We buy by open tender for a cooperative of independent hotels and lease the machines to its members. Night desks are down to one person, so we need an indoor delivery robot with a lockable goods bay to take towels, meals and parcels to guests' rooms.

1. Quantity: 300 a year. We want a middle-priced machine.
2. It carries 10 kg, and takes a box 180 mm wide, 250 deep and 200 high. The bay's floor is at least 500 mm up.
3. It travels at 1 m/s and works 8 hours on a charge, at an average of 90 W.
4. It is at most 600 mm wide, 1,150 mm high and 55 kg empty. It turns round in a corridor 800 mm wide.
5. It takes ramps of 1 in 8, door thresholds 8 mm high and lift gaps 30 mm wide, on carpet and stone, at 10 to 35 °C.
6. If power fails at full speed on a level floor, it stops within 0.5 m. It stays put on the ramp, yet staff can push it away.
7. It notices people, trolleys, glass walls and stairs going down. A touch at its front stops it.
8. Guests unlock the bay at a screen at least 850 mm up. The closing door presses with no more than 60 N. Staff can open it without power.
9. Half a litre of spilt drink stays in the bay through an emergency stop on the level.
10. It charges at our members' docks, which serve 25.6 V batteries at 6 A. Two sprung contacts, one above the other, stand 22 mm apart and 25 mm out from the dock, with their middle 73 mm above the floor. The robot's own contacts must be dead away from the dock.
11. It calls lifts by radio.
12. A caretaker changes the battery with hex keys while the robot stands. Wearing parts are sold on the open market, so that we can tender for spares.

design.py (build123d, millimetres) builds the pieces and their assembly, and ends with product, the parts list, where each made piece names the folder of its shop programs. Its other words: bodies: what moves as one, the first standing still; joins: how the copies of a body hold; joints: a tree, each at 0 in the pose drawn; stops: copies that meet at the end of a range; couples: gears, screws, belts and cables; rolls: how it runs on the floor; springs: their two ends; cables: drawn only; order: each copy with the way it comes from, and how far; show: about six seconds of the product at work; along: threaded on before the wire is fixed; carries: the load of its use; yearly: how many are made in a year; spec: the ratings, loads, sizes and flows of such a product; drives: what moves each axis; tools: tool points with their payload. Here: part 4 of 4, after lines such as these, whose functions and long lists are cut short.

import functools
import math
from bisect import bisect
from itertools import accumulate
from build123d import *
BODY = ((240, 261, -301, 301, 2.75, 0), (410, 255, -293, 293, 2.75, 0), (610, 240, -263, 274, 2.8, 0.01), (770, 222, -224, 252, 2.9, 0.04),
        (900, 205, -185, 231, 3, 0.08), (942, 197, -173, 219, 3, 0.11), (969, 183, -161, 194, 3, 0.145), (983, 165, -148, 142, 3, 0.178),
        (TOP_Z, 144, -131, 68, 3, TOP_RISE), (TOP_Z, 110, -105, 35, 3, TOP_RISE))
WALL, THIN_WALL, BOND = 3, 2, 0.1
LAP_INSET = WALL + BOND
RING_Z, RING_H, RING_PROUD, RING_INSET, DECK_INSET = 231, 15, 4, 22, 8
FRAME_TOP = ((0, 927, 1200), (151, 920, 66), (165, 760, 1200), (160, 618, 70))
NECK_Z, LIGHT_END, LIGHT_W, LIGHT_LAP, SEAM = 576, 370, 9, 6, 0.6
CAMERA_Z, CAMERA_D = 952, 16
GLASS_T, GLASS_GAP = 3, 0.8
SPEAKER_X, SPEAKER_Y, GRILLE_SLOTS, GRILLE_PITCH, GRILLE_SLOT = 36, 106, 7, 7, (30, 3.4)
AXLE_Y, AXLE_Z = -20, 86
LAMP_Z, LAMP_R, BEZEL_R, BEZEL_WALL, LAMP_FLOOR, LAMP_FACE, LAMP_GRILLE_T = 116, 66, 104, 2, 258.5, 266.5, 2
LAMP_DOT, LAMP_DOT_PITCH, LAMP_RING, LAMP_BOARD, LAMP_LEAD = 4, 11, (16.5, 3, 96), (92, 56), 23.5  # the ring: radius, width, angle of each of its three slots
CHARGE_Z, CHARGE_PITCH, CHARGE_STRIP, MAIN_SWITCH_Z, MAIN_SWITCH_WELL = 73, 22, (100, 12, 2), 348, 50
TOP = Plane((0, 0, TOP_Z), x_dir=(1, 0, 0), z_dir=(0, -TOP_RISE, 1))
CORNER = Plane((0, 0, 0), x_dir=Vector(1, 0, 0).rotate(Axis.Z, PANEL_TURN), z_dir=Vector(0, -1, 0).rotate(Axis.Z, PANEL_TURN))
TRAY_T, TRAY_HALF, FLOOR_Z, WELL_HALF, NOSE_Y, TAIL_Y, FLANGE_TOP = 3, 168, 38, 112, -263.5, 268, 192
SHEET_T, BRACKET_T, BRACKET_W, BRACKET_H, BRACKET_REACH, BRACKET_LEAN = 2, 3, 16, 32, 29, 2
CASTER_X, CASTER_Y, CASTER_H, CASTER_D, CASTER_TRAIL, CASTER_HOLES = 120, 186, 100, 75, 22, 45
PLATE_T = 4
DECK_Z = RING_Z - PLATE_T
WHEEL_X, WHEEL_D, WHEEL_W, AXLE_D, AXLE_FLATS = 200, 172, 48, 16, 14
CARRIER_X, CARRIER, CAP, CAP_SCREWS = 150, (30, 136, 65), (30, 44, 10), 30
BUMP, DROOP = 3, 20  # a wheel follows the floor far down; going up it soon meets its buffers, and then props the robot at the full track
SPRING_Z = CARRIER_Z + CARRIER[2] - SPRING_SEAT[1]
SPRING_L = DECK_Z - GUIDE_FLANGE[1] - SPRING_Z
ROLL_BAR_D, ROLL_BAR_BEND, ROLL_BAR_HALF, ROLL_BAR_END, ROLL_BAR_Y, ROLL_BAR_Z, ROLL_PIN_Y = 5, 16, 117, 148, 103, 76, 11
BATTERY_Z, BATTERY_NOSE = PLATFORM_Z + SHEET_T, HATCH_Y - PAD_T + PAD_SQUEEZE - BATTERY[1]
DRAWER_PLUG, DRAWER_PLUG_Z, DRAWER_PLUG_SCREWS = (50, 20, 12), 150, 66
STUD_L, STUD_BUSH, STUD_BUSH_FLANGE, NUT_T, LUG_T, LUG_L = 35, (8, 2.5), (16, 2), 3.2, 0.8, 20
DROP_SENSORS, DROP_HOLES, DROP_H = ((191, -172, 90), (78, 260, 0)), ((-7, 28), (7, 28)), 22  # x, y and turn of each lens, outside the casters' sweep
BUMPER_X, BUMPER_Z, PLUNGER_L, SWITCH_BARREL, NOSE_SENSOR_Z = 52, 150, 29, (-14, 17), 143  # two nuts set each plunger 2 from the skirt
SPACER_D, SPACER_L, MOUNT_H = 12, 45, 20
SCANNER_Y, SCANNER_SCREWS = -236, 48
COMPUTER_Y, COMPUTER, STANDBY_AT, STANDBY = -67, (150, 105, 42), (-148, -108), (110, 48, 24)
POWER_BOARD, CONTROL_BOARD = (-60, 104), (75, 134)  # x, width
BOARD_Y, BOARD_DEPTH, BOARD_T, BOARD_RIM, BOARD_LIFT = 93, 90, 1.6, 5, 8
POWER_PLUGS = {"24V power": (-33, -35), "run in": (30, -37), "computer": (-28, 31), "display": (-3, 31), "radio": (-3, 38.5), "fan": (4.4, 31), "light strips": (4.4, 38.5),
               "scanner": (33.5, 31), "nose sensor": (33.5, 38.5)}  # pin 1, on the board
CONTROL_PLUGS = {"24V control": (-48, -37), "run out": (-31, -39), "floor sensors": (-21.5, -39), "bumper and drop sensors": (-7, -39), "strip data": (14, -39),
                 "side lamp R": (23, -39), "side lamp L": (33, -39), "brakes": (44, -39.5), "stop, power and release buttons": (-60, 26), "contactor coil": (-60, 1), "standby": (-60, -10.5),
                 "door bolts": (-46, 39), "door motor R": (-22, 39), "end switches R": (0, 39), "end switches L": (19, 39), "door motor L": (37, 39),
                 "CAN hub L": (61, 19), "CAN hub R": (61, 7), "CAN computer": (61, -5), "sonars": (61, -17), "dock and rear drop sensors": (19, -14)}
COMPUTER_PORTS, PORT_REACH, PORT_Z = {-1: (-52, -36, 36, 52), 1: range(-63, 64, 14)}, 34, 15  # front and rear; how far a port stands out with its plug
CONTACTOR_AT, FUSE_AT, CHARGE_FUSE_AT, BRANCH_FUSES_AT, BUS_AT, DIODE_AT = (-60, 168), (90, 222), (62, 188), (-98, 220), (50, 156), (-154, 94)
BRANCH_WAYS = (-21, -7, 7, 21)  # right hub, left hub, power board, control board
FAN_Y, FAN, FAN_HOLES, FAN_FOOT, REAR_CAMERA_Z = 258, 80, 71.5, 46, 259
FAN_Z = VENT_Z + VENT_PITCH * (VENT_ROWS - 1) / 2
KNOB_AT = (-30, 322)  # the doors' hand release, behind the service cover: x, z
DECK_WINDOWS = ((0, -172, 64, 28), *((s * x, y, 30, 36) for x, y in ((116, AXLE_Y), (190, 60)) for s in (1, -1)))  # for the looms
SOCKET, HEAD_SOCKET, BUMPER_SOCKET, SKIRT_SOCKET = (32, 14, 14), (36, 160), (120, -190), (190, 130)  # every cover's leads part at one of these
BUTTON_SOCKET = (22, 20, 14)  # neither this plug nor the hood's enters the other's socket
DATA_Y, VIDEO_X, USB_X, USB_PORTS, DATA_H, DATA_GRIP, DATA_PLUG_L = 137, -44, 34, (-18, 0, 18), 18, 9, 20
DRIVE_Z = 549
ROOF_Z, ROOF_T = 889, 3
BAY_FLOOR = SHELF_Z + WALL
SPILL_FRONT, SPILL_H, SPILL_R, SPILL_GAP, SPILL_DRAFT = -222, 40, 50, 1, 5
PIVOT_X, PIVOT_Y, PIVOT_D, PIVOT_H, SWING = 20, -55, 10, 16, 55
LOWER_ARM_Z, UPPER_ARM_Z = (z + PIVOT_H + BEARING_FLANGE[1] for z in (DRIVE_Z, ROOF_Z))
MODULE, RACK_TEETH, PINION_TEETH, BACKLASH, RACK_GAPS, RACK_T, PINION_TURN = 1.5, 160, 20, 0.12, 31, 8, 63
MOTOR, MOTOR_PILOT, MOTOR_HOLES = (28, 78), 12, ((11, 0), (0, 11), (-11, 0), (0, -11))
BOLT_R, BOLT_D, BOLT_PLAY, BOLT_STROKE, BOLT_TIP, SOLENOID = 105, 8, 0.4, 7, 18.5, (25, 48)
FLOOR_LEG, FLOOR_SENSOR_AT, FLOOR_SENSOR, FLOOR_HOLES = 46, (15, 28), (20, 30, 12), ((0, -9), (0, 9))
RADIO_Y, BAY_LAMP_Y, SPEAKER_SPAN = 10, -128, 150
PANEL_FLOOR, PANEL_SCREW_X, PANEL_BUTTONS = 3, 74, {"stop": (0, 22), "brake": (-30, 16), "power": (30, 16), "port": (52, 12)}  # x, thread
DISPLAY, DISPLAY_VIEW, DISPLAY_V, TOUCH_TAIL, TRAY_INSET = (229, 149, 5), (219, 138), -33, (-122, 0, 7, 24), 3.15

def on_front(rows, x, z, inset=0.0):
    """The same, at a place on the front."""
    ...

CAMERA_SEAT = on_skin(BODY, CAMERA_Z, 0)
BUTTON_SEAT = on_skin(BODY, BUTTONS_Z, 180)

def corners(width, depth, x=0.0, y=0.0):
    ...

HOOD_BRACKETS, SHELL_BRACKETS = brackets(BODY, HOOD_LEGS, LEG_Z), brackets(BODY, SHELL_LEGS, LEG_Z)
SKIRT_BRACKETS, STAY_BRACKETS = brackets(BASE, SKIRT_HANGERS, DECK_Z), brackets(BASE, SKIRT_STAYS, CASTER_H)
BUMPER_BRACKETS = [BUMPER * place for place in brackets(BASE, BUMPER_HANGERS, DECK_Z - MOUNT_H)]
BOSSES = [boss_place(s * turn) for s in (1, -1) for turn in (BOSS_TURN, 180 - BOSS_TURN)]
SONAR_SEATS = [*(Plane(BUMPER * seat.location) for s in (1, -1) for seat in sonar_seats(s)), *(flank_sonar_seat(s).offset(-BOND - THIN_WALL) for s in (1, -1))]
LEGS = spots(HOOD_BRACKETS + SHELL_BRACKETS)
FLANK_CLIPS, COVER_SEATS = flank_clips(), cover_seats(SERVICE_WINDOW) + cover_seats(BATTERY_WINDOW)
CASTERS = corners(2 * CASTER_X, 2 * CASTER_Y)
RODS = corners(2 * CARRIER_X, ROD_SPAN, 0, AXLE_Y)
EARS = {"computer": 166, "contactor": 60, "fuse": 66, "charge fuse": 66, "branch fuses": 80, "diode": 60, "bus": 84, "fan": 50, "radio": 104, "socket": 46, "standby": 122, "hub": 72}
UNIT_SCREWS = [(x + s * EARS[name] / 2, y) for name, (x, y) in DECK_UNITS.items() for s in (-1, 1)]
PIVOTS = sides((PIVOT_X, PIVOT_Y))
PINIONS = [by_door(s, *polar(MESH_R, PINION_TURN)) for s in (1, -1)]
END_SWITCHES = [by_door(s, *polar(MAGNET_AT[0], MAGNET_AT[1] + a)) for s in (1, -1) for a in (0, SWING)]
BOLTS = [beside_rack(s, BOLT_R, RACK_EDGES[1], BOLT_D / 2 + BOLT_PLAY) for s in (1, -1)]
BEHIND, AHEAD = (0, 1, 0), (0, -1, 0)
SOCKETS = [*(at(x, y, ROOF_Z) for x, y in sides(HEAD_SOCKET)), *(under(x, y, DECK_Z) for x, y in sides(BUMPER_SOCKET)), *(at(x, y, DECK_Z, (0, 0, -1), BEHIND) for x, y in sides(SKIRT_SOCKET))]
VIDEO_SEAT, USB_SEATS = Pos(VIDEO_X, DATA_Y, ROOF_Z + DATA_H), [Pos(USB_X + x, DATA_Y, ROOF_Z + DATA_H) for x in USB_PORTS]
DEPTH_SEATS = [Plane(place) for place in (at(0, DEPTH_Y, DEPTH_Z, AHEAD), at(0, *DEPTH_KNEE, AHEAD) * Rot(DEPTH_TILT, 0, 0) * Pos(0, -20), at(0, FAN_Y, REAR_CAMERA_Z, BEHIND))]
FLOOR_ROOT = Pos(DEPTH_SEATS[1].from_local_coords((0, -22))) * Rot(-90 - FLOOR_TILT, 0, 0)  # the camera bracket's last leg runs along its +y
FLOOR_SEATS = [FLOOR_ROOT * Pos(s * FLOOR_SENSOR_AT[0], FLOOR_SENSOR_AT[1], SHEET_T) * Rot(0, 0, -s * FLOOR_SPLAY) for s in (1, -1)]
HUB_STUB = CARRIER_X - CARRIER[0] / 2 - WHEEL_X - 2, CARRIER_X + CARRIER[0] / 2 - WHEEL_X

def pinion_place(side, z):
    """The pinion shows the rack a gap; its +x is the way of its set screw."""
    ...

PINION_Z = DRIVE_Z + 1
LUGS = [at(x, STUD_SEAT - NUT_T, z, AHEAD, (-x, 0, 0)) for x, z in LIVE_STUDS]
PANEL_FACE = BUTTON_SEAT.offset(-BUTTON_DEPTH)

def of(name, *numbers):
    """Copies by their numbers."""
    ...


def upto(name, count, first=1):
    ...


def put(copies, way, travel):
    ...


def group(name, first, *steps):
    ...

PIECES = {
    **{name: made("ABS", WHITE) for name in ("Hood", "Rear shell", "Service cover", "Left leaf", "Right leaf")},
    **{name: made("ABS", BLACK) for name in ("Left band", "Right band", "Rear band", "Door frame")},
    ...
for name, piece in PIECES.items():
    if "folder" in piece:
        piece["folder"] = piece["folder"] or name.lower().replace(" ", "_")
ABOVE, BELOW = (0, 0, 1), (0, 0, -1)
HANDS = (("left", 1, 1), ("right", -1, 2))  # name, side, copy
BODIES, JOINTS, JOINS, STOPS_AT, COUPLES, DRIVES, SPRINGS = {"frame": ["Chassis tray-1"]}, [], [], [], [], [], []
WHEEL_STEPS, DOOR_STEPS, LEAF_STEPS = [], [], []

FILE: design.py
for hand, side, n in HANDS:
    pair, Hand, outboard = (2 * n - 1, 2 * n), hand.title(), (side, 0, 0)
    BODIES[f"{hand} carrier"] = [*of("Wheel carrier", n), *of("Bush", *pair), *of("Bar bush", n), *of("Axle cap", n), *of("Cap screw, thread lock", *pair),
                                 *of("Hub motor stator", n), *of("Hub brake", n), *of("Hub bearing", *pair)]
    BODIES[f"{hand} wheel"] = [*of("Hub motor rotor", n), *of("Hub brake disc", n), *of("Tyre", n)]
    BODIES[f"{hand} door"] = [*of("Lower arm", n), *of("Upper arm", n), *of("Door rack", n), *of("Rack screw, thread lock", *pair), *of("Magnet", n), *of("Door bearing outer ring", n, n + 2), f"{Hand} leaf-1",
                              f"{Hand} leaf foot-1", f"{Hand} leaf head-1", f"{Hand} leaf lip-1", *of("Leaf cheek", n), *(copy for end in ("foot", "head") for part in ("washer", "screw") for copy in of(f"Leaf {end} {part}", *pair)),
                              f"{Hand} shutter-1", *of("Shutter screw", *pair)]
    BODIES[f"{hand} bolt"] = of("Door bolt", n)
    BODIES[f"{hand} pinion"] = [*of("Door motor shaft", n), *of("Pinion", n), *of("Set screw, thread lock", n)]
    JOINTS += [{"name": f"{hand} suspension", "type": "slide", "on": "frame", "moves": f"{hand} carrier", "at": [side * CARRIER_X, AXLE_Y, AXLE_Z], "axis": [0, 0, 1], "range": [-DROOP, BUMP]},
               {"name": f"{hand} wheel", "type": "hinge", "on": f"{hand} carrier", "moves": f"{hand} wheel", "at": [side * WHEEL_X, AXLE_Y, AXLE_Z], "axis": [1, 0, 0]},
               {"name": f"{hand} bolt", "type": "slide", "on": "frame", "moves": f"{hand} bolt", "at": [*BOLTS[n - 1], DRIVE_Z], "axis": [0, 0, -1], "range": [0, BOLT_STROKE]},
               {"name": f"{hand} door", "type": "hinge", "on": "frame", "moves": f"{hand} door", "at": [side * PIVOT_X, PIVOT_Y, LOWER_ARM_Z], "axis": [0, 0, side], "range": [0, SWING],
                "after": {f"{hand} bolt": BOLT_STROKE}},
               {"name": f"{hand} pinion", "type": "hinge", "on": "frame", "moves": f"{hand} pinion", "at": [*PINIONS[n - 1], PINION_Z], "axis": [0, 0, side]}]
    # A wheel drops only where the floor falls away. The doors stop at their Hall switches, just short of the rubber rings.
    STOPS_AT += [{"joint": f"{hand} suspension", "at": -DROOP, "between": [f"Wheel carrier-{n}", f"Droop buffer-{pair[0]}"]},
                 {"joint": f"{hand} suspension", "at": BUMP, "between": [f"Wheel carrier-{n}", f"Bump buffer-{pair[0]}"]},
                 *({"joint": f"{hand} bolt", "at": end, "between": [f"Door bolt-{n}", f"Door solenoid-{n}"]} for end in (0, BOLT_STROKE)),
                 *({"joint": f"{hand} door", "at": angle, "between": [f"Door rack-{n}", f"Door stop-{k}"]} for angle, k in zip((0, SWING), pair))]
    COUPLES.append({"follows": f"{hand} pinion", "drive": f"{hand} door", "ratio": -RACK_TEETH / PINION_TEETH, "between": [f"Pinion-{n}", f"Door rack-{n}"]})
    # Without power the hub brakes shut: 2 x 5 N m stop the loaded robot from 1 m/s in 0.26 m, and hold it on 10 degrees.
    # Its bolt can rise only behind the rack of a shut leaf, so nothing that is caught is locked in. The release knob draws both bolts by hand.
    DRIVES += [{"joint": f"{hand} wheel", "by": [f"Hub motor stator-{n}", f"Hub motor rotor-{n}"], "rated": 7, "peak": 18, "speed": 666, "brake": True},
               {"joint": f"{hand} door", "by": [f"Door motor-{n}", f"Door motor shaft-{n}"], "rated": 6, "peak": 6, "speed": 22},
               {"joint": f"{hand} bolt", "by": [f"Door solenoid-{n}", f"Door bolt-{n}"], "rated": 4, "peak": 4, "speed": 100}]
    SPRINGS += [{"copy": f"Spring-{k}", "from": [f"{hand} carrier", [*RODS[k - 1], SPRING_Z]], "to": ["frame", [*RODS[k - 1], SPRING_Z + SPRING_L]]} for k in pair]
    JOINS += [*([f"Bush-{k}", f"Wheel carrier-{n}", "glue"] for k in pair), [f"Bar bush-{n}", f"Wheel carrier-{n}", "press"], [f"Magnet-{n}", f"Lower arm-{n}", "glue"],
              [f"Door bearing outer ring-{n}", f"Lower arm-{n}", "press"], [f"Door bearing outer ring-{n + 2}", f"Upper arm-{n}", "press"],
              *([f"{Hand} leaf {end}-1", f"{Hand} leaf-1", "glue"] for end in ("foot", "head")), [f"Leaf cheek-{n}", f"{Hand} leaf-1", "glue"], [f"{Hand} leaf lip-1", f"{Hand} leaf-1", "glue"],
              [f"{Hand} band-1", "Rear shell-1", "glue"], [f"{Hand} panel-1", "Front skirt-1", "glue"], [f"{Hand} bezel-1", "Rear skirt-1", "glue"], [f"Lamp board-{n}", f"{Hand} bezel-1", "glue"],
              [f"Lamp grille-{n}", f"{Hand} bezel-1", "glue"], *([sonar_copy, "Front skirt-1", "glue"] for sonar_copy in upto("Sonar", 4, 4 * n - 3)), ["Waist window-1", f"Ring half-{n}", "glue"],
              *([copy, "Rear skirt-1", "glue"] for copy in (f"Sonar-{8 + n}", *of("Skirt boss", *pair)))]
    WHEEL_STEPS += [group(f"{hand} drive", f"Wheel carrier-{n}", put(of("Bush", *pair), BELOW, 60), put(f"Bar bush-{n}", (-side, 0, 0), 12),
                          put([f"Hub motor stator-{n}", f"Hub brake-{n}", *of("Hub bearing", *pair), *BODIES[f"{hand} wheel"]], outboard, 40),
                          put(f"Axle cap-{n}", BELOW, 20), put(of("Cap screw, thread lock", *pair), BELOW, 30))]
    DOOR_STEPS += [group(f"{hand} lower arm", f"Lower arm-{n}", put([f"Door bearing inner ring-{n}", f"Door bearing outer ring-{n}"], BELOW, 10), put(f"Door rack-{n}", BELOW, 10),
                         put(of("Rack screw, thread lock", *pair), BELOW, 15), put(f"Magnet-{n}", BELOW, 10), put(f"{Hand} shutter-1", ABOVE, 10), put(of("Shutter screw", *pair), BELOW, 20)),
                   put(f"@{hand} lower arm", ABOVE, 50)]
    # A leaf's post drops through the shelf's slot with the leaf a little open, clear of the other one.
    LEAF_STEPS += [group(f"{hand} leaf", f"{Hand} leaf-1", put([f"{Hand} leaf foot-1", f"{Hand} leaf head-1"], BEHIND, 40), put(f"Leaf cheek-{n}", BEHIND, 40), put(f"{Hand} leaf lip-1", (-side, 0, 0), 20)),
                   {"put": [f"@{hand} leaf"], "turn": {"at": [*PIVOTS[n - 1], 0], "axis": [0, 0, side], "angle": 8}, "path": [[0, 0, 45], [0, -150, 0]]},
                   group(f"{hand} upper arm", f"Upper arm-{n}", put([f"Door bearing inner ring-{n + 2}", f"Door bearing outer ring-{n + 2}"], BELOW, 10)), put(f"@{hand} upper arm", ABOVE, 20),
                   *(put(of(f"Leaf {end} {part}", *pair), way, 20) for end, way in (("foot", BELOW), ("head", ABOVE)) for part in ("washer", "screw"))]
SPRINGS.append({"copy": "Anti-roll bar-1", **{end: [f"{hand} carrier", [side * ROLL_BAR_END, ROLL_PIN_Y, ROLL_BAR_Z]] for end, (hand, side, _) in zip(("from", "to"), HANDS)}})
for n, (x, y) in enumerate(CASTERS, 1):
    BODIES[f"caster fork {n}"], BODIES[f"caster wheel {n}"] = of("Caster fork", n), of("Caster wheel", n)
    JOINTS += [{"name": f"caster swivel {n}", "type": "hinge", "on": "frame", "moves": f"caster fork {n}", "at": [x, y, 87], "axis": [0, 0, 1]},
               {"name": f"caster wheel {n}", "type": "hinge", "on": f"caster fork {n}", "moves": f"caster wheel {n}", "at": [x, y + CASTER_TRAIL, CASTER_D / 2], "axis": [1, 0, 0]}]
    JOINS += [*([f"{name}-{n}", f"Guide rod-{n}", "press"] for name in ("Droop buffer", "Bump buffer", "Spring guide")), [f"Door stop-{n}", f"Shelf spacer-{n}", "press"]]
CLINCHED = {"Chassis tray-1": upto("Caster nut", 16) + upto("Strap nut", 2) + upto("Cradle nut", 2) + upto("Hatch nut", 2) + upto("Saddle nut", 4) + upto("Skirt nut", 2), "Deck-1": upto("Standoff", 8),
            "Roof plate-1": upto("Radio nut", 2) + upto("Button panel nut", 2) + upto("Socket nut", 8) + upto("Hood bracket nut", 2) + upto("Hood pin", 2), "Display tray-1": upto("Hood nut", 2),
            "Charging strip-1": of("Charging stud", 1, 3), "Charging strip-2": of("Charging stud", 2, 4)}
JOINS += [[copy, sheet, "press"] for sheet, copies in CLINCHED.items() for copy in copies]
DECK_GROMMETS = upto("Long deck grommet", 1) + upto("Short deck grommet", 4)
BRACKET_OWNERS = ["Hood-1"] * 2 + ["Rear shell-1"] * 4 + ["Rear skirt-1"] * 4 + ["Front skirt-1"] * 4 + ["Rear skirt-1"] * 2
JOINS += [*([f"Shell bracket-{n}", owner, "glue"] for n, owner in enumerate(BRACKET_OWNERS, 1)),
          ["Spill tray-1", "Bay liner-1", "rests"], *([copy, "Deck-1", "snap"] for copy in DECK_GROMMETS),
          *([f"{name}-1", "Hood-1", "glue"] for name in ("Light guide", "Left LED strip", "Right LED strip", "Head camera", "Display tray")), *([f"{name}-1", "Light guide-1", "glue"] for name in ("Door frame", "Stem window")),
          *([f"{name}-1", "Display tray-1", "glue"] for name in ("Top glass", "Display")), ["Rear band-1", "Rear shell-1", "glue"], ["Bumper strip-1", "Front skirt-1", "glue"],
          *([copy, "Bay liner-1", "glue"] for copy in ("Bay sill-1", *upto("Liner bracket", 4))), ["Sill seal-1", "Bay shelf-1", "glue"], *([copy, "Hood-1", "glue"] for copy in upto("Flank clip", 4)),
          ["Battery pad-1", "Battery strap-1", "glue"], ["Battery pad-2", "Battery hatch-1", "glue"],
          *([f"Cover nut-{n}", "Rear shell-1" if n <= 4 else "Rear skirt-1", "glue"] for n in range(1, 9)), *([f"Cover plug-{n}", f"Cover socket-{n}", "snap"] for n in range(1, 6)),
          *([f"{kind} plug-1", f"{kind} socket-1", "snap"] for kind in ("Button", "Video")), *([copy, "USB hub-1", "snap"] for copy in upto("USB plug", 3))]


def bond_brackets(places, first, name="Shell bracket"):
    return [put(f"{name}-{n}", -place.y_axis.direction, 30) for n, place in enumerate(places, first)]


def bond_sonars(first, last):
    return [put(f"Sonar-{n}", -SONAR_SEATS[n - 1].z_dir, 20) for n in range(first, last + 1)]


def at_cover(name, first, way):
    """A cover's four nuts from inside (-1), or its four washers or screws from outside (1)."""
    return [put(f"{name}-{n}", COVER_SEATS[n - 1].z_dir * way, 14) for n in range(first, first + 4)]


OUT_OF_PANEL = BUTTON_SEAT.z_dir
ORDER = [
    {"put": ["Chassis tray-1"]}, put(upto("Caster nut", 16) + upto("Skirt nut", 2), ABOVE, 10), put(upto("Strap nut", 2) + upto("Cradle nut", 2), BELOW, 10), put(upto("Hatch nut", 2), AHEAD, 10),
    put(upto("Saddle nut", 4), BEHIND, 10), put(upto("Guard spacer", 4), BELOW, 10), put(upto("Guard spacer screw, thread lock", 4), ABOVE, 15),
    put(upto("Pillar", 4), ABOVE, 20), put(upto("Pillar screw, thread lock", 4), BELOW, 20), put(upto("Guide rod", 4), ABOVE, 20), put(upto("Rod washer", 4), BELOW, 10), put(upto("Rod screw, thread lock", 4), BELOW, 20),
    *(put([f"Caster {part}-{n}" for part in ("plate", "fork", "wheel")], BELOW, 70) for n in range(1, 5)), put(upto("Caster screw, thread lock", 16), BELOW, 10),
    put(upto("Drop sensor", 4), BELOW, 30), put(upto("Drop sensor screw", 8), BELOW, 10), put("Nose sensor-1", AHEAD, 20), put(upto("Nose screw", 2), BEHIND, 10),
    put(upto("Bumper switch", 2), AHEAD, 20), put(upto("Bumper switch nut", 2), AHEAD, 32), put(upto("Bumper switch nut", 2, 3), BEHIND, 16),
    *(group(f"strip {n}", f"Charging strip-{n}", put(of("Charging stud", n, n + 2), BEHIND, 40)) for n in (1, 2)),
    group("contacts", "Charging block-1", put("@strip 1", BEHIND, 40), put("@strip 2", BEHIND, 40)), put("@contacts", BEHIND, 30), put(upto("Charging block screw", 2) + upto("Stud bush", 4), AHEAD, 20),
    *(put(upto(name, count), AHEAD, 20) for name, count in (("Terminal nut", 2), ("Ring lug", 2), ("Stud nut", 4))),
    put(upto("Droop buffer", 4), ABOVE, 200), *WHEEL_STEPS, group("axle", "Anti-roll bar-1", *(put(f"@{hand} drive", (side, 0, 0), 20) for hand, side, _ in HANDS)), put("@axle", ABOVE, 220),
    put(upto("Bar saddle", 2), AHEAD, 20), put(upto("Saddle screw, thread lock", 4), AHEAD, 30), put(upto("Bump buffer", 4), ABOVE, 110), put(upto("Spring", 4), ABOVE, 130), put(upto("Spring guide", 4), ABOVE, 100),
    group("cradle", "Battery cradle-1", put("Battery plug-1", AHEAD, 20), put(upto("Battery plug screw", 2), BEHIND, 12)), put("@cradle", ABOVE, 130), put(upto("Cradle screw, thread lock", 2), ABOVE, 12),
    group("strap", "Battery strap-1", put("Battery pad-1", BELOW, 120)), put("@strap", ABOVE, 130), put(upto("Strap screw, thread lock", 2), ABOVE, 12),
    group("deck", "Deck-1", put(upto("Standoff", 8), BELOW, 15), put(DECK_GROMMETS, ABOVE, 10), put("Laser scanner-1", ABOVE, 10), put(upto("Scanner screw", 3), BELOW, 10), put(upto("Lower post", 4), ABOVE, 10), put(upto("Post foot screw, thread lock", 4), BELOW, 20),
          put(upto("Ring half", 2), ABOVE, 10), put(upto("Ring screw", 8), BELOW, 16), put("Waist window-1", ABOVE, 330), put(upto("Bumper mount", 4) + upto("Cover socket", 4, 2), BELOW, 10),
          put(upto("Socket screw", 8, 5), BELOW, 10)),
    put("@deck", ABOVE, 30), put(upto("Rod washer", 4, 5), ABOVE, 10), put(upto("Deck screw, thread lock", 8), ABOVE, 20),
    group("fan", "Fan bracket-1", put("Fan-1", AHEAD, 10), put([*upto("Fan screw", 4), "Main switch-1", "Release knob-1", "Depth camera-3"], BEHIND, 40),
          put([*upto("Fan nut", 4), "Main switch nut-1", "Release knob nut-1", *of("Depth camera screw", 5, 6)], AHEAD, 40)),
    put(["Computer-1", "Contactor-1", "Main fuse-1", "Charge fuse-1", "Branch fuse block-1", "Charge diode-1", "Bus bar-1", "Standby battery-1", "Power board-1", "Control board-1"], ABOVE, 330), put("@fan", ABOVE, 330),
    put(upto("Unit screw", len(UNIT_SCREWS)), ABOVE, 10), put(upto("Board screw", 8), ABOVE, 10),
    group("depth cameras", "Camera bracket-1", put(upto("Floor sensor", 2), FLOOR_ROOT.z_axis.direction, 10), put(upto("Floor sensor screw", 4), -FLOOR_ROOT.z_axis.direction, 10),
          *(step for n, seat in enumerate(DEPTH_SEATS[:2], 1) for step in (put(f"Depth camera-{n}", seat.z_dir, 10), put(upto("Depth camera screw", 2, 2 * n - 1), -seat.z_dir, 10)))),
    group("door drive", "Drive shelf-1", *(put([f"Door motor-{n}", f"Door motor shaft-{n}"], BELOW, 25) for n in (1, 2)), put(upto("Door motor screw, thread lock", 8), ABOVE, 12), put(upto("Pinion", 2), ABOVE, 20),
          *(put(f"Set screw, thread lock-{n}", pinion_place(side, 0).x_axis.direction, 8) for _, side, n in HANDS), put(upto("End switch", 4), ABOVE, 10), put(upto("End switch screw", 4), ABOVE, 10),
          put([*upto("Pivot post", 2), *upto("Shelf spacer", 9)], ABOVE, 10), put([*upto("Pivot foot screw, thread lock", 2), *upto("Spacer screw", 9)], BELOW, 15), put(upto("Door stop", 4), ABOVE, 45),
          *(put([f"Door solenoid-{n}", f"Door bolt-{n}"], BELOW, 25) for n in (1, 2)), put(upto("Solenoid nut", 2), ABOVE, 20), put("@depth cameras", BELOW, 10), put(upto("Camera bracket screw", 2), BELOW, 10)),
    put("@door drive", ABOVE, 160), put(upto("Drive shelf screw", 4), ABOVE, 20), *DOOR_STEPS, put(upto("Pivot washer", 2), ABOVE, 10), put(upto("Pivot screw, thread lock", 2), ABOVE, 10),
    group("shelf", "Bay shelf-1", put(upto("Upper post", 4), ABOVE, 10), put(upto("Upper post screw", 4), BELOW, 20), put("Sill seal-1", AHEAD, 10)), put("@shelf", ABOVE, 20), put(upto("Bay shelf screw", 9), ABOVE, 15),
    group("liner", "Bay liner-1", put("Bay sill-1", AHEAD, 10), *(put(upto("Liner bracket", 2, 2 * n - 1), (side, 0, 0), 10) for _, side, n in HANDS)),
    put("@liner", ABOVE, 300), put(upto("Liner screw", 4), ABOVE, 10), {"put": ["Spill tray-1"], "path": [[0, 0, SPILL_H], [0, -480, 0]]},

    group("roof", "Roof plate-1", put(upto("Radio nut", 2) + upto("Socket nut", 8) + upto("Hood bracket nut", 2) + upto("Hood pin", 2), BELOW, 15), put(upto("Button panel nut", 2), -OUT_OF_PANEL, 10),
          put([*of("Pivot post", 3, 4), *upto("Speaker spacer", 2), "Button socket-1", "Cover socket-1", "Video socket-1", "USB hub-1", "Hood bracket-1", "Lift radio-1"], ABOVE, 10),
          put([*of("Pivot foot screw, thread lock", 3, 4), *upto("Speaker spacer screw", 2), "Bay lamp-1"], BELOW, 12),
          put(upto("Bay lamp screw", 2), BELOW, 15), put([*upto("Radio screw", 2), *upto("Socket screw", 4), *upto("Data socket screw", 4), *upto("Hood bracket screw", 2)], ABOVE, 12),
          put("Speaker bar-1", ABOVE, 12), put(upto("Speaker screw", 2), ABOVE, 12)),
    put("@roof", ABOVE, 20), put(upto("Roof screw", 4), ABOVE, 20), *LEAF_STEPS, put(of("Pivot washer", 3, 4), ABOVE, 10), put(of("Pivot screw, thread lock", 3, 4), ABOVE, 10),
    group("rear shell", "Rear shell-1", put("Rear band-1", AHEAD, 400), put("Left band-1", (-1, 0, 0), 80), put("Right band-1", (1, 0, 0), 80), *at_cover("Cover nut", 1, -1),
          *bond_brackets(SHELL_BRACKETS, 3), put(upto("Shell leg", 4, 3), BELOW, 10), *({"put": [copy], "path": [[0, 0, 14], [-x, -y, 0], [0, 0, 500]]} for copy, (x, y) in zip(upto("Leg head screw", 4, 3), LEGS[2:]))),
    put("@rear shell", ABOVE, 770), put(upto("Leg foot screw", 4, 3), BELOW, 15),
    group("display tray", "Display tray-1", put(upto("Hood nut", 2), AHEAD, 10)),
    group("hood", "Hood-1", put(["Light guide-1", "Left LED strip-1", "Right LED strip-1"], BEHIND, 25), put(["Door frame-1", "Stem window-1"], AHEAD, 25), put("Head camera-1", CAMERA_SEAT.z_dir, 25), put("@display tray", -TOP.z_dir, 20),
          put("Display-1", -TOP.z_dir, 20), put("Top glass-1", TOP.z_dir, 10), *bond_brackets(HOOD_BRACKETS, 1), put(upto("Shell leg", 2), BELOW, 10), put(upto("Leg head screw", 2), ABOVE, 12),
          *(put(f"Flank clip-{n}", -place.z_axis.direction, 20) for n, place in enumerate(FLANK_CLIPS, 1))),
    {"put": ["@hood"], "path": [[0, 0, 100], [0, -10, 0], [0, 0, 670]]}, put(upto("Leg foot screw", 2), BELOW, 15),
    put(upto("Hood screw", 2), BEHIND, 170),  # through the button panel's window, as are the plugs
    *({"put": plugs, "path": [[0, 0, 12], [0, 120, 0]]} for plugs in (["Video plug-1", *upto("USB plug", 3)], ["Cover plug-1", "Button plug-1"])),
    group("buttons", "Button panel-1", put(["Stop button-1", "Push button-1", "Release button-1", "Service port-1"], OUT_OF_PANEL, 50), put(["Stop button nut-1", *upto("Push button nut", 2), "Service port nut-1"], -OUT_OF_PANEL, 45)),
    put("@buttons", OUT_OF_PANEL, 60), put(upto("Button panel screw", 2), OUT_OF_PANEL, 12),
    put("Service cover-1", BEHIND, 20), *at_cover("Cover washer", 1, 1), *at_cover("Cover screw", 1, 1), put(upto("Cover plug", 4, 2), BELOW, 15),
    group("rear skirt", "Rear skirt-1", *bond_brackets(SKIRT_BRACKETS, 7), *bond_brackets(STAY_BRACKETS, 15), *bond_brackets(BOSSES, 1, "Skirt boss"), *at_cover("Cover nut", 5, -1), *bond_sonars(9, 10),
          *(put(copy, (side, 0, 0), 20) for hand, side, n in HANDS for copy in (f"{hand.title()} bezel-1", f"Lamp board-{n}", f"Lamp grille-{n}"))),
    {"put": ["@rear skirt"], "path": [[0, 0, -12], [0, 440, 0]]}, put(of("Skirt screw", 2, 4, 5, 6), BELOW, 10),
    *({"put": of("Skirt screw", 2 * n - 1), "path": [[0, 0, -12], [side * 9, 0, 0], [0, 0, -DECK_Z]]} for _, side, n in HANDS),  # up between tyre and skirt
    *({"put": of("Skirt guard", n), "path": [[-side * 2.5, 0, 0], [0, 0, -60]]} for _, side, n in HANDS), put(upto("Guard screw, thread lock", 4) + upto("Boss screw", 4), BELOW, 20),
    group("bumper", "Front skirt-1", put("Bumper strip-1", AHEAD, 180), *(put(f"{hand.title()} panel-1", (side * CORNER.z_dir.X, CORNER.z_dir.Y, 0), 30) for hand, side, _ in HANDS), *bond_brackets(BUMPER_BRACKETS, 11),
          *bond_sonars(1, 8)),
    put("@bumper", AHEAD, 190), put(upto("Bumper screw", 4), BELOW, 10),
    put("Battery-1", BEHIND, 380), group("hatch", "Battery hatch-1", put("Battery pad-2", AHEAD, 10)), put("@hatch", BEHIND, 80), put(upto("Hatch screw, thread lock", 2), BEHIND, 12),
    put("Battery cover-1", BEHIND, 20), *at_cover("Cover washer", 5, 1), *at_cover("Cover screw", 5, 1),
]


def cable(d, *corners, finish="black rubber", bend=4):
    """A cable on the frame that runs straight from corner to corner, and rounds each at so many diameters."""
    points = [Vector(corner) for corner in corners]
    ways = [(b - a).normalized() for a, b in zip(points, points[1:])]
    through = [(points[0], ways[0])]
    for tip, a, b in zip(points[1:], ways, ways[1:]):
        leg = bend * d * max(math.tan(math.radians(a.get_angle(b)) / 2), 0.3)
        through += [(tip - a * leg, a), (tip + b * leg, b)]
    return {"d": d, "finish": finish, "through": [["frame", [round(c, 1) for c in p], [round(c, 3) for c in way]] for p, way in [*through, (points[-1], ways[-1])]]}


def plug(name, level):
    """The two last corners of a cable that comes down from this level into a plug on one of the deck's boards."""
    (middle, _), (x, y) = (POWER_BOARD, POWER_PLUGS[name]) if name in POWER_PLUGS else (CONTROL_BOARD, CONTROL_PLUGS[name])
    return down_to((middle + x, BOARD_Y + y, RING_Z + BOARD_LIFT + BOARD_T + 6), level)


def down_to(point, level):
    return (*point[:2], level), point


def from_head(d, x, end, *head):
    """A cable that leaves the head over the roof's rear edge at x, and runs down behind the bay."""
    return cable(d, *head, (x, 206, 902), (x, 212, 620), (x, 212, end[0][2]), *end)


def behind(plane, x, *depths):
    return [plane.from_local_coords((x, 0, -depth)) for depth in depths]


def port(face, k, level):
    """The last corners of a cable that comes down from this level, and runs straight into a front (-1) or rear (1) plug of the computer."""
    x, y, z = COMPUTER_PORTS[face][k], COMPUTER_Y + face * (COMPUTER[1] / 2 + PORT_REACH), RING_Z + PORT_Z
    return (x, y + face * 18, level), (x, y + face * 18, z), (x, y, z)


def into_plug(n, x, loop):
    """The two last corners of a cover's lead: it stands off from its plug by this much, which lets the cover come away far enough to unplug it."""
    return [(SOCKETS[n - 1] * Pos(x, 0, 2 * SOCKET[2] + height)).position for height in (loop, 0)]


def from_socket(n, way, reach, y=0.0):
    """The two first corners of a cable that leaves one end of a socket."""
    return [(SOCKETS[n - 1] * Pos(way * x, y, SOCKET[2] - 3)).position for x in ((SOCKET if n > 1 else BUTTON_SOCKET)[0] / 2, reach)]


def into_data_plug(seat, loop):
    return [(seat * Pos(0, 0, DATA_PLUG_L + height)).position for height in (loop, 0)]


def hood_lead(d, lane, ends, *start):
    """Runs back beside the speakers to one of the hood's plugs."""
    (_, y, z), x = ends[0], -SPEAKER_SPAN / 2 - 15 - 4 * lane
    return cable(d, *start, (x, 50, z), (x, y, z), *ends)


def tower_lead(d, x, end):
    """From the socket on that side of the roof plate down to the deck."""
    return from_head(d, x, end, *from_socket(1 if x > 0 else 2, math.copysign(1, x), abs(x) - HEAD_SOCKET[0], (100 - abs(x)) / 3))


def pack_lead(d, x, end, finish="black rubber"):
    """From the battery's plug up through the deck's front window."""
    y = DECK_WINDOWS[0][1] + 7
    return cable(d, (x, BATTERY_NOSE - SHEET_T - 16, DRAWER_PLUG_Z), (x, y, DRAWER_PLUG_Z), (x, y, end[0][2]), *end, finish=finish)


def strip_lead(lug, aside, end, finish="black rubber"):
    """From a charging strip's lug along the tray's underside, between the casters and the well, and up through the deck's right window."""
    (start, turn), (u, v, *_), low = ((lug * Pos(LUG_L + k, 0, 2.7)).position for k in (0, 16)), DECK_WINDOWS[4], CASTER_H - 12
    return cable(3, start, turn, (turn.X, 230, turn.Z), (turn.X, 140 + aside, low), (-176, 140 + aside, low), (-176, 110 + aside, 150), (u + 6, v + aside, 200), (u + 6, v + aside, end[0][2]), *end, finish=finish)


def hub_wire(hand, side, d, aside, rise, end, finish="black rubber"):
    """One of a hub motor's four leads: it leaves through the axle, and bows beside the battery to follow the suspension."""
    axle_end, window, y = WHEEL_X + HUB_STUB[0], DECK_WINDOWS[1][0] + rise, AXLE_Y + aside
    wire = cable(d, (side * window, y, DECK_Z - 4), (side * window, y, end[0][2]), *end, finish=finish)
    bow = [(f"{hand} carrier", (axle_end, y, AXLE_Z + rise), (-side, 0, 0)), (f"{hand} carrier", (axle_end - 18 + rise, y, AXLE_Z + 18), (0, 0, 1)), ("frame", (window, y + 22, 165), (0, 0, 1))]
    return {**wire, "through": [[body, [side * x, y, z], list(way)] for body, (x, y, z), way in bow] + wire["through"]}


RED = "red rubber"
BUS_STUDS = [(BUS_AT[0] + x, BUS_AT[1], RING_Z + 28) for x in (-24, -8, 8, 24)]  # plus, plus, minus, minus
CONTACTOR_OUT, CONTACTOR_IN = ((CONTACTOR_AT[0] + x, CONTACTOR_AT[1], RING_Z + 56) for x in (-11, 11))
FUSE_OUT, FUSE_IN, CHARGE_OUT, CHARGE_IN = ((x + aside, y, RING_Z + 26) for x, y in (FUSE_AT, CHARGE_FUSE_AT) for aside in (-14, 14))
DRIVE_FEED, BOARD_FEED, *BRANCHES = ((BRANCH_FUSES_AT[0] + x, BRANCH_FUSES_AT[1] + y, RING_Z + 26) for x, y in ((-14, 13), (14, 13), *((way, -13) for way in BRANCH_WAYS)))
DIODE_IN, DIODE_OUT, DIODE_MINUS_IN, DIODE_MINUS_OUT, DIODE_SENSE = ((x, y, RING_Z + 14) for x, y in (*corners(30, 18, *DIODE_AT), DIODE_AT))
SWITCH_Y, DISPLAY_BACK = FAN_Y - 34, TRAY_INSET + BRACKET_T + BOND + 11
# Rails
#   25.6 V, 40 A: battery, its plug, main fuse, main switch, bus bar, contactor, branch fuse block, on 6 mm2. Every thinner wire lies behind a fuse of its own.
#   Charge, 6 A: strips, charge diode, 10 A charge fuse, the pack's own charge port. The diode keeps the strips dead off the dock.
#   25.6 V drive, 2 x 20 A peak: contactor, a 20 A fuse each, hub motors, on 2.5 mm2. The stop button opens the contactor's coil, the brakes' coils and the door bridges' feed.
#   25.6 V, 7.5 A: power board, which makes 12 V, 5 A for the computer; 12 V, 3 A for display, radio, fan and light strips; 5 V, 3 A for scanner and nose sensor.
#   USB, 5 V, 18 W, from the computer: cameras, hub, touch sensor, speaker bar, bay lamp, service port. With them the computer takes 45 W, 3.75 A.
#   25.6 V, 5 A: control board, which makes 5 V, 1 A for its sensors. The power button switches the whole board, and the board switches the power board by the run lead.
#     At "off" the controller stops the drives, holds its own supply until the computer has shut down, and then lets everything drop.
#   24 V, 2 A: standby battery, charged from the control board. It feeds only the release button, for an hour of pushing with the pack flat, out or switched off.
# Drivers and inputs
#   Hub motors and their encoders: built-in drivers; each has a wire from its fuse, one from the minus bar, and a CAN pair from the control board.
#   Hub brakes, 2 x 0.35 A: an output of the control board, by a pair through each axle. Held down, the release button feeds the brakes, and nothing else, past the stop button.
#   Door motors and their encoders: a DRV8871 bridge each on the control board, limited to 0.21 A, by the six-core door leads.
#   Door bolts (2 x 0.35 A), contactor coil, side lamps and the light strips' data: outputs of the control board. Fan: power board.
#   Power, stop and release buttons, end switches, bumper switches, the charge diode's dock signal, sonars (RS485), the pack's gauge (CAN): inputs of the control board.
#   Four drop sensors and two floor sensors: an input each of the control board; a broken lead reads as a drop. The rear pair covers 0.25 m/s astern, and the controller allows no more.
#   Scanner, nose sensor, three depth cameras, display (HDMI), radio, and the hub of head camera, touch sensor and service port: ports of the computer, which reaches the control board by CAN.
# Plugs of the two boards: a series and pole count has one pin-out, so a lead fits only where it finds its own supply and signals
#   JST VH: 2, battery inlets. Mini-Fit Jr: 2, computer. Micro-Fit: 2, contactor coil; 3, standby battery; 4, brakes.
#   JST XH: 2, 12 V outlets; 3, CAN; 4, end switches and floor sensors; 5, dock and rear drop sensors; 6, door motors; 7, bumper and drop sensors; 8, button panel.
#   JST PH: 2, 5 V outlets; 3, side lamps; 4, door bolts; 5, sonars. JST ZH: 2, run lead; 3, the light strips' data.
# Where several leads end on one plug or stud they are one harness, spliced or lugged there; a lead's cores are drawn as one cable
# The leads from the head are tied to the roof plate and the drive shelf; the ties are not drawn
CABLES = [
    pack_lead(5, 10, down_to(FUSE_IN, 318), RED), pack_lead(5, -10, down_to(BUS_STUDS[3], 312)),
    pack_lead(3, 16, down_to(CHARGE_OUT, 324), RED), pack_lead(3, -16, down_to(DIODE_MINUS_OUT, 330)), pack_lead(2.5, 21, plug("CAN computer", 290)),
    cable(5, *down_to(FUSE_OUT, 296)[::-1], (5, SWITCH_Y - 40, MAIN_SWITCH_Z), (5, SWITCH_Y, MAIN_SWITCH_Z), finish=RED),
    cable(5, (-5, SWITCH_Y, MAIN_SWITCH_Z), (-5, SWITCH_Y - 46, MAIN_SWITCH_Z), *down_to(BUS_STUDS[0], MAIN_SWITCH_Z), finish=RED),
    *(cable(5, *down_to(start, level)[::-1], *down_to(end, level), finish=RED) for start, end, level in ((BUS_STUDS[1], CONTACTOR_IN, 312), (BUS_STUDS[0], BOARD_FEED, 300), (CONTACTOR_OUT, DRIVE_FEED, 312))),
    strip_lead(LUGS[0], 2, down_to(DIODE_IN, 272), RED), strip_lead(LUGS[1], -2, down_to(DIODE_MINUS_IN, 268)),
    cable(3, *down_to(DIODE_OUT, 284)[::-1], *down_to(CHARGE_IN, 284), finish=RED),
    cable(2, *down_to(DIODE_SENSE, 276)[::-1], *plug("dock and rear drop sensors", 276)),
    *(cable(3, *down_to(start, level)[::-1], *plug(name, level), finish=finish) for name, fused, high in (("24V power", BRANCHES[2], 338), ("24V control", BRANCHES[3], 346))
      for start, level, finish in ((fused, high, RED), (BUS_STUDS[2], high + 4, "black rubber"))),
    cable(5, *down_to(BUS_STUDS[2], 286)[::-1], *down_to((BUS_AT[0] - EARS["bus"] / 2, BUS_AT[1], RING_Z + 5), 286)),  # bonds the frame to minus
    cable(2.5, (CONTACTOR_AT[0], CONTACTOR_AT[1] - 20, 270), (CONTACTOR_AT[0], CONTACTOR_AT[1] - 32, 270), *plug("contactor coil", 270)),
    cable(4, *port(1, 0, 284)[::-1], *plug("computer", 284)),
    cable(2, *plug("run out", 264)[::-1], *plug("run in", 264)),
    cable(3, *down_to((STANDBY_AT[0] + 40, STANDBY_AT[1], RING_Z + STANDBY[2]), 288)[::-1], *plug("standby", 288)),
    cable(3, *port(1, 9, 280)[::-1], *plug("CAN computer", 280)),
    cable(2.5, (-FAN / 2, FAN_Y - 15, FAN_Z - 24), (-58, FAN_Y - 15, FAN_Z - 24), *plug("fan", 380)),
    cable(3, (-3, SCANNER_Y + 40, 238), (-3, SCANNER_Y + 48, 238), *port(-1, 1, 0)[1:]),
    cable(2.5, (3, SCANNER_Y + 40, 238), (3, -150, 238), (3, -150, 294), *plug("scanner", 294)),
    cable(2.5, (-2, NOSE_Y, NOSE_SENSOR_Z), (-2, -215, NOSE_SENSOR_Z), (-2, -174, NOSE_SENSOR_Z + 8), (-2, -174, 300), *plug("nose sensor", 300)),
    cable(2.5, (2, NOSE_Y, NOSE_SENSOR_Z), (2, -205, NOSE_SENSOR_Z), (-8, -173, NOSE_SENSOR_Z), (-8, -173, 274), *port(-1, 0, 274)),
    *(cable(4, *behind(seat, 0, 0, 40), *port(-1, k, level)) for seat, k, level in zip(DEPTH_SEATS, (2, 3), (470, 410))),
    cable(4, *behind(DEPTH_SEATS[2], 0, 0, 50), (-12, 150, 294), *port(1, 4, 294)),
    # Button panel, to its plug and to the hub; then on from its socket
    *(cable(d, *ends, (ends[1].X, ends[1].Y, top.Z), top, end)
      for name, d, tail, (top, end) in (("stop", 4, 40, into_plug(1, 0, 50)), ("brake", 2.5, 30, into_plug(1, 7, 54)), ("power", 2.5, 30, into_plug(1, -6, 58)), ("port", 3, 22, into_data_plug(USB_SEATS[2], 48)))
      for ends in [behind(PANEL_FACE, PANEL_BUTTONS[name][0], tail, tail + 5 * d)]),
    *(tower_lead(d, x, plug("stop, power and release buttons", level)) for d, x, level in ((4, 92, 400), (2.5, 96, 405), (2.5, 99, 409))),
    # Hood: display supply, video, touch sensor and head camera, each to its plug; then on from the sockets, with the light strips
    hood_lead(2.5, 0, into_plug(2, -8, 38), *behind(TOP, -40, DISPLAY_BACK, 36)), hood_lead(4, 1, into_data_plug(VIDEO_SEAT, 22), *behind(TOP, -55, DISPLAY_BACK, 36)),
    hood_lead(2.5, 5, into_data_plug(USB_SEATS[1], 36), *behind(TOP, TOUCH_TAIL[0], GLASS_T, 34)), hood_lead(3, 2, into_data_plug(USB_SEATS[0], 32), *behind(CAMERA_SEAT, 0, 20, 54), (-70, -50, 945)),
    tower_lead(2.5, -92, plug("display", 400)), tower_lead(2, -96, plug("light strips", 418)), tower_lead(2, -99, plug("strip data", 452)),
    from_head(4, -106, port(1, 3, 405), (VIDEO_X - 12, DATA_Y, 902), (-106, DATA_Y, 902)), from_head(3, 103, port(1, 5, 413), (USB_X + 29, DATA_Y, 902), (103, DATA_Y, 902)),
    # Roof plate: radio, speaker bar, bay lamp
    from_head(2.5, -115, plug("radio", 422), (-44, RADIO_Y + 20, 902), (-115, RADIO_Y + 20, 902)),
    from_head(4, 107, port(1, 6, 418), (44, RADIO_Y + 20, 902), (107, RADIO_Y + 20, 902)),
    from_head(3, 111, port(1, 7, 423), (40, SPEAKER_Y, ROOF_Z + SPACER_L), (40, SPEAKER_Y, 912), (62, 120, 912), (111, 122, 908)),
    from_head(3, 115, port(1, 8, 428), (0, BAY_LAMP_Y, ROOF_Z - ROOF_T), (0, BAY_LAMP_Y, 900), (50, -84, 894), (115, 0, 894)),
]
for hand, side, n in HANDS:
    H, (motor_x, motor_y), level = hand[0].upper(), PINIONS[n - 1], 356 + 16 * n
    strip_end = on_front(BODY, side * (CAMERA_D + 4), FRAME_TOP[0][1] + LIGHT_W + LIGHT_LAP + 1, LAP_INSET + THIN_WALL)
    (flank_x, flank_y, _), (rear_x, rear_y, _) = DROP_SENSORS
    bolt_x, bolt_y = BOLTS[n - 1]
    bolt_z, knob = DRIVE_Z - PLATE_T - SOLENOID[1], (KNOB_AT[0] + 2 * side, KNOB_AT[1])
    window_x, window_y, *_ = DECK_WINDOWS[2 + n]
    CABLES += [
        hub_wire(hand, side, 3.4, -1.8, 0, ((BRANCH_FUSES_AT[0], CONTACTOR_AT[1], 330 + 3 * side), *down_to(BRANCHES[2 - n], 330 + 3 * side)), RED),
        hub_wire(hand, side, 3.4, 1.8, 0, down_to(BUS_STUDS[3], 358 + 3 * side)),
        hub_wire(hand, side, 2.5, 0, 2.5, plug(f"CAN hub {H}", 302 + 2 * side)),
        hub_wire(hand, side, 2.5, 0, -2.5, plug("brakes", 297 + side)),
        cable(4, (motor_x, motor_y, DRIVE_Z - PLATE_T - MOTOR[1]), (motor_x, motor_y, level + 56), *plug(f"door motor {H}", level + 56)),
        cable(2.5, (bolt_x, bolt_y + 8, bolt_z), (bolt_x, bolt_y + 8, level + 76), *plug("door bolts", level + 76)),
        cable(4, (knob[0], FAN_Y - 24, knob[1]), (knob[0], 196, knob[1]), (side * 40, 100, 392), (bolt_x, bolt_y, 400), (bolt_x, bolt_y, bolt_z), bend=14),  # Bowden cable
        *(cable(2, (x - side * 5, y, DRIVE_Z + 2), (x - side * 14, y, DRIVE_Z + 2), (x - side * 14, 50, DRIVE_Z + 2), (x - side * 14, 50, 480), *plug(f"end switches {H}", 440)) for x, y in END_SWITCHES[2 * n - 2:2 * n]),
        cable(2.5, (side * LAMP_FLOOR, AXLE_Y, LAMP_Z + LAMP_LEAD), (side * 238, AXLE_Y, LAMP_Z + LAMP_LEAD), (side * 236, 90, LAMP_Z + LAMP_LEAD), *into_plug(4 + n, 0, 60)),
        cable(2.5, *from_socket(4 + n, -1, SKIRT_SOCKET[1] - window_y - 8), (window_x, window_y + 8, 284 + 2 * side), *plug(f"side lamp {H}", 284 + 2 * side)),
        cable(2, *behind(SONAR_SEATS[7 + n], 0, 12, 24), *into_plug(4 + n, 8, 56)),
        cable(2, *from_socket(4 + n, -1, SKIRT_SOCKET[1] - window_y - 12), (window_x, window_y + 12, 279 + side), *plug("sonars", 279 + side)),
        cable(2.5, (side * BUMPER_X, NOSE_Y - SWITCH_BARREL[0], BUMPER_Z), (side * BUMPER_X, -220, BUMPER_Z), (side * 22, -180, BUMPER_Z + 28), (side * 22, -180, level),
              *plug("bumper and drop sensors", level)),
        cable(2.5, *down_to((side * flank_x, flank_y, CASTER_H), 140)[::-1], (side * 18, -173, 140), (side * 18, -173, level + 7), *plug("bumper and drop sensors", level + 7)),
        cable(2.5, *((FLOOR_SEATS[n - 1] * Pos(0, -FLOOR_SENSOR[1] / 2 - k, FLOOR_SENSOR[2] / 2)).position for k in (0, 14)), *plug("floor sensors", 392)),
        cable(2.5, (side * (rear_x + 8), rear_y, CASTER_H - 8), (side * 130, rear_y - 10, CASTER_H - 8), (side * 138, rear_y - 16, 150),
              (side * 174, 170, 176), (side * 174, 110, 190), (window_x + side * 6, window_y, 200), (window_x + side * 6, window_y, 290 + 2 * side),
              *plug("dock and rear drop sensors", 290 + 2 * side)),
        *(cable(2, *behind(seat, 0, 12, 24), (side * (90 + 26 * k), -168, 148 + 3 * k), *into_plug(2 + n, side * (6 * k - 9), 40)) for k, seat in enumerate(SONAR_SEATS[4 * n - 4:4 * n])),
        cable(2.5, *from_socket(2 + n, -side, 50), (side * 26, -172, DECK_Z - 12), (side * 26, -172, level - 4), *plug("sonars", level - 4)),
        hood_lead(2.5, 2 + n, into_plug(2, 4 * n, 38), *behind(strip_end, 0, 0, 18), (side * 50, -144, 930), (side * 50, -100, 930), (-90 - 4 * n, -20, 940)),
    ]
product = {
    "name": "Hotel delivery robot", "yearly": 300, "pieces": PIECES, "bodies": BODIES, "joins": JOINS, "joints": JOINTS, "stops": STOPS_AT, "couples": COUPLES, "drives": DRIVES, "springs": SPRINGS,
    "rolls": {"along": [0, -1, 0], "wheels": [["left wheel", "Tyre-1"], ["right wheel", "Tyre-2"], *([f"caster wheel {n}", f"Caster wheel-{n}"] for n in range(1, 5))]},
    "tools": [{"on": "Bay liner-1", "at": [0, 20, BAY_FLOOR], "payload_kg": 10}], "carries": [{"on": ["Bay liner-1"], "newtons": 100}],
    "cables": CABLES, "order": ORDER,
    "show": [{"light": True, "seconds": 0.3}, {"move": {"roll": 700}, "seconds": 2}, {"move": {"left bolt": BOLT_STROKE, "right bolt": BOLT_STROKE}, "seconds": 0.2},
             {"move": {"left door": SWING, "right door": SWING}, "seconds": 2.5}, {"move": {"left door": 0, "right door": 0}, "seconds": 2.5},
             {"move": {"left bolt": 0, "right bolt": 0}, "seconds": 0.2}, {"move": {"roll": 1200}, "seconds": 1.5}],
    "spec": {"size": [None, None, 1010], "grams": 47000, "volts": 25.6, "watts": 90, "run_hours": 8},
}
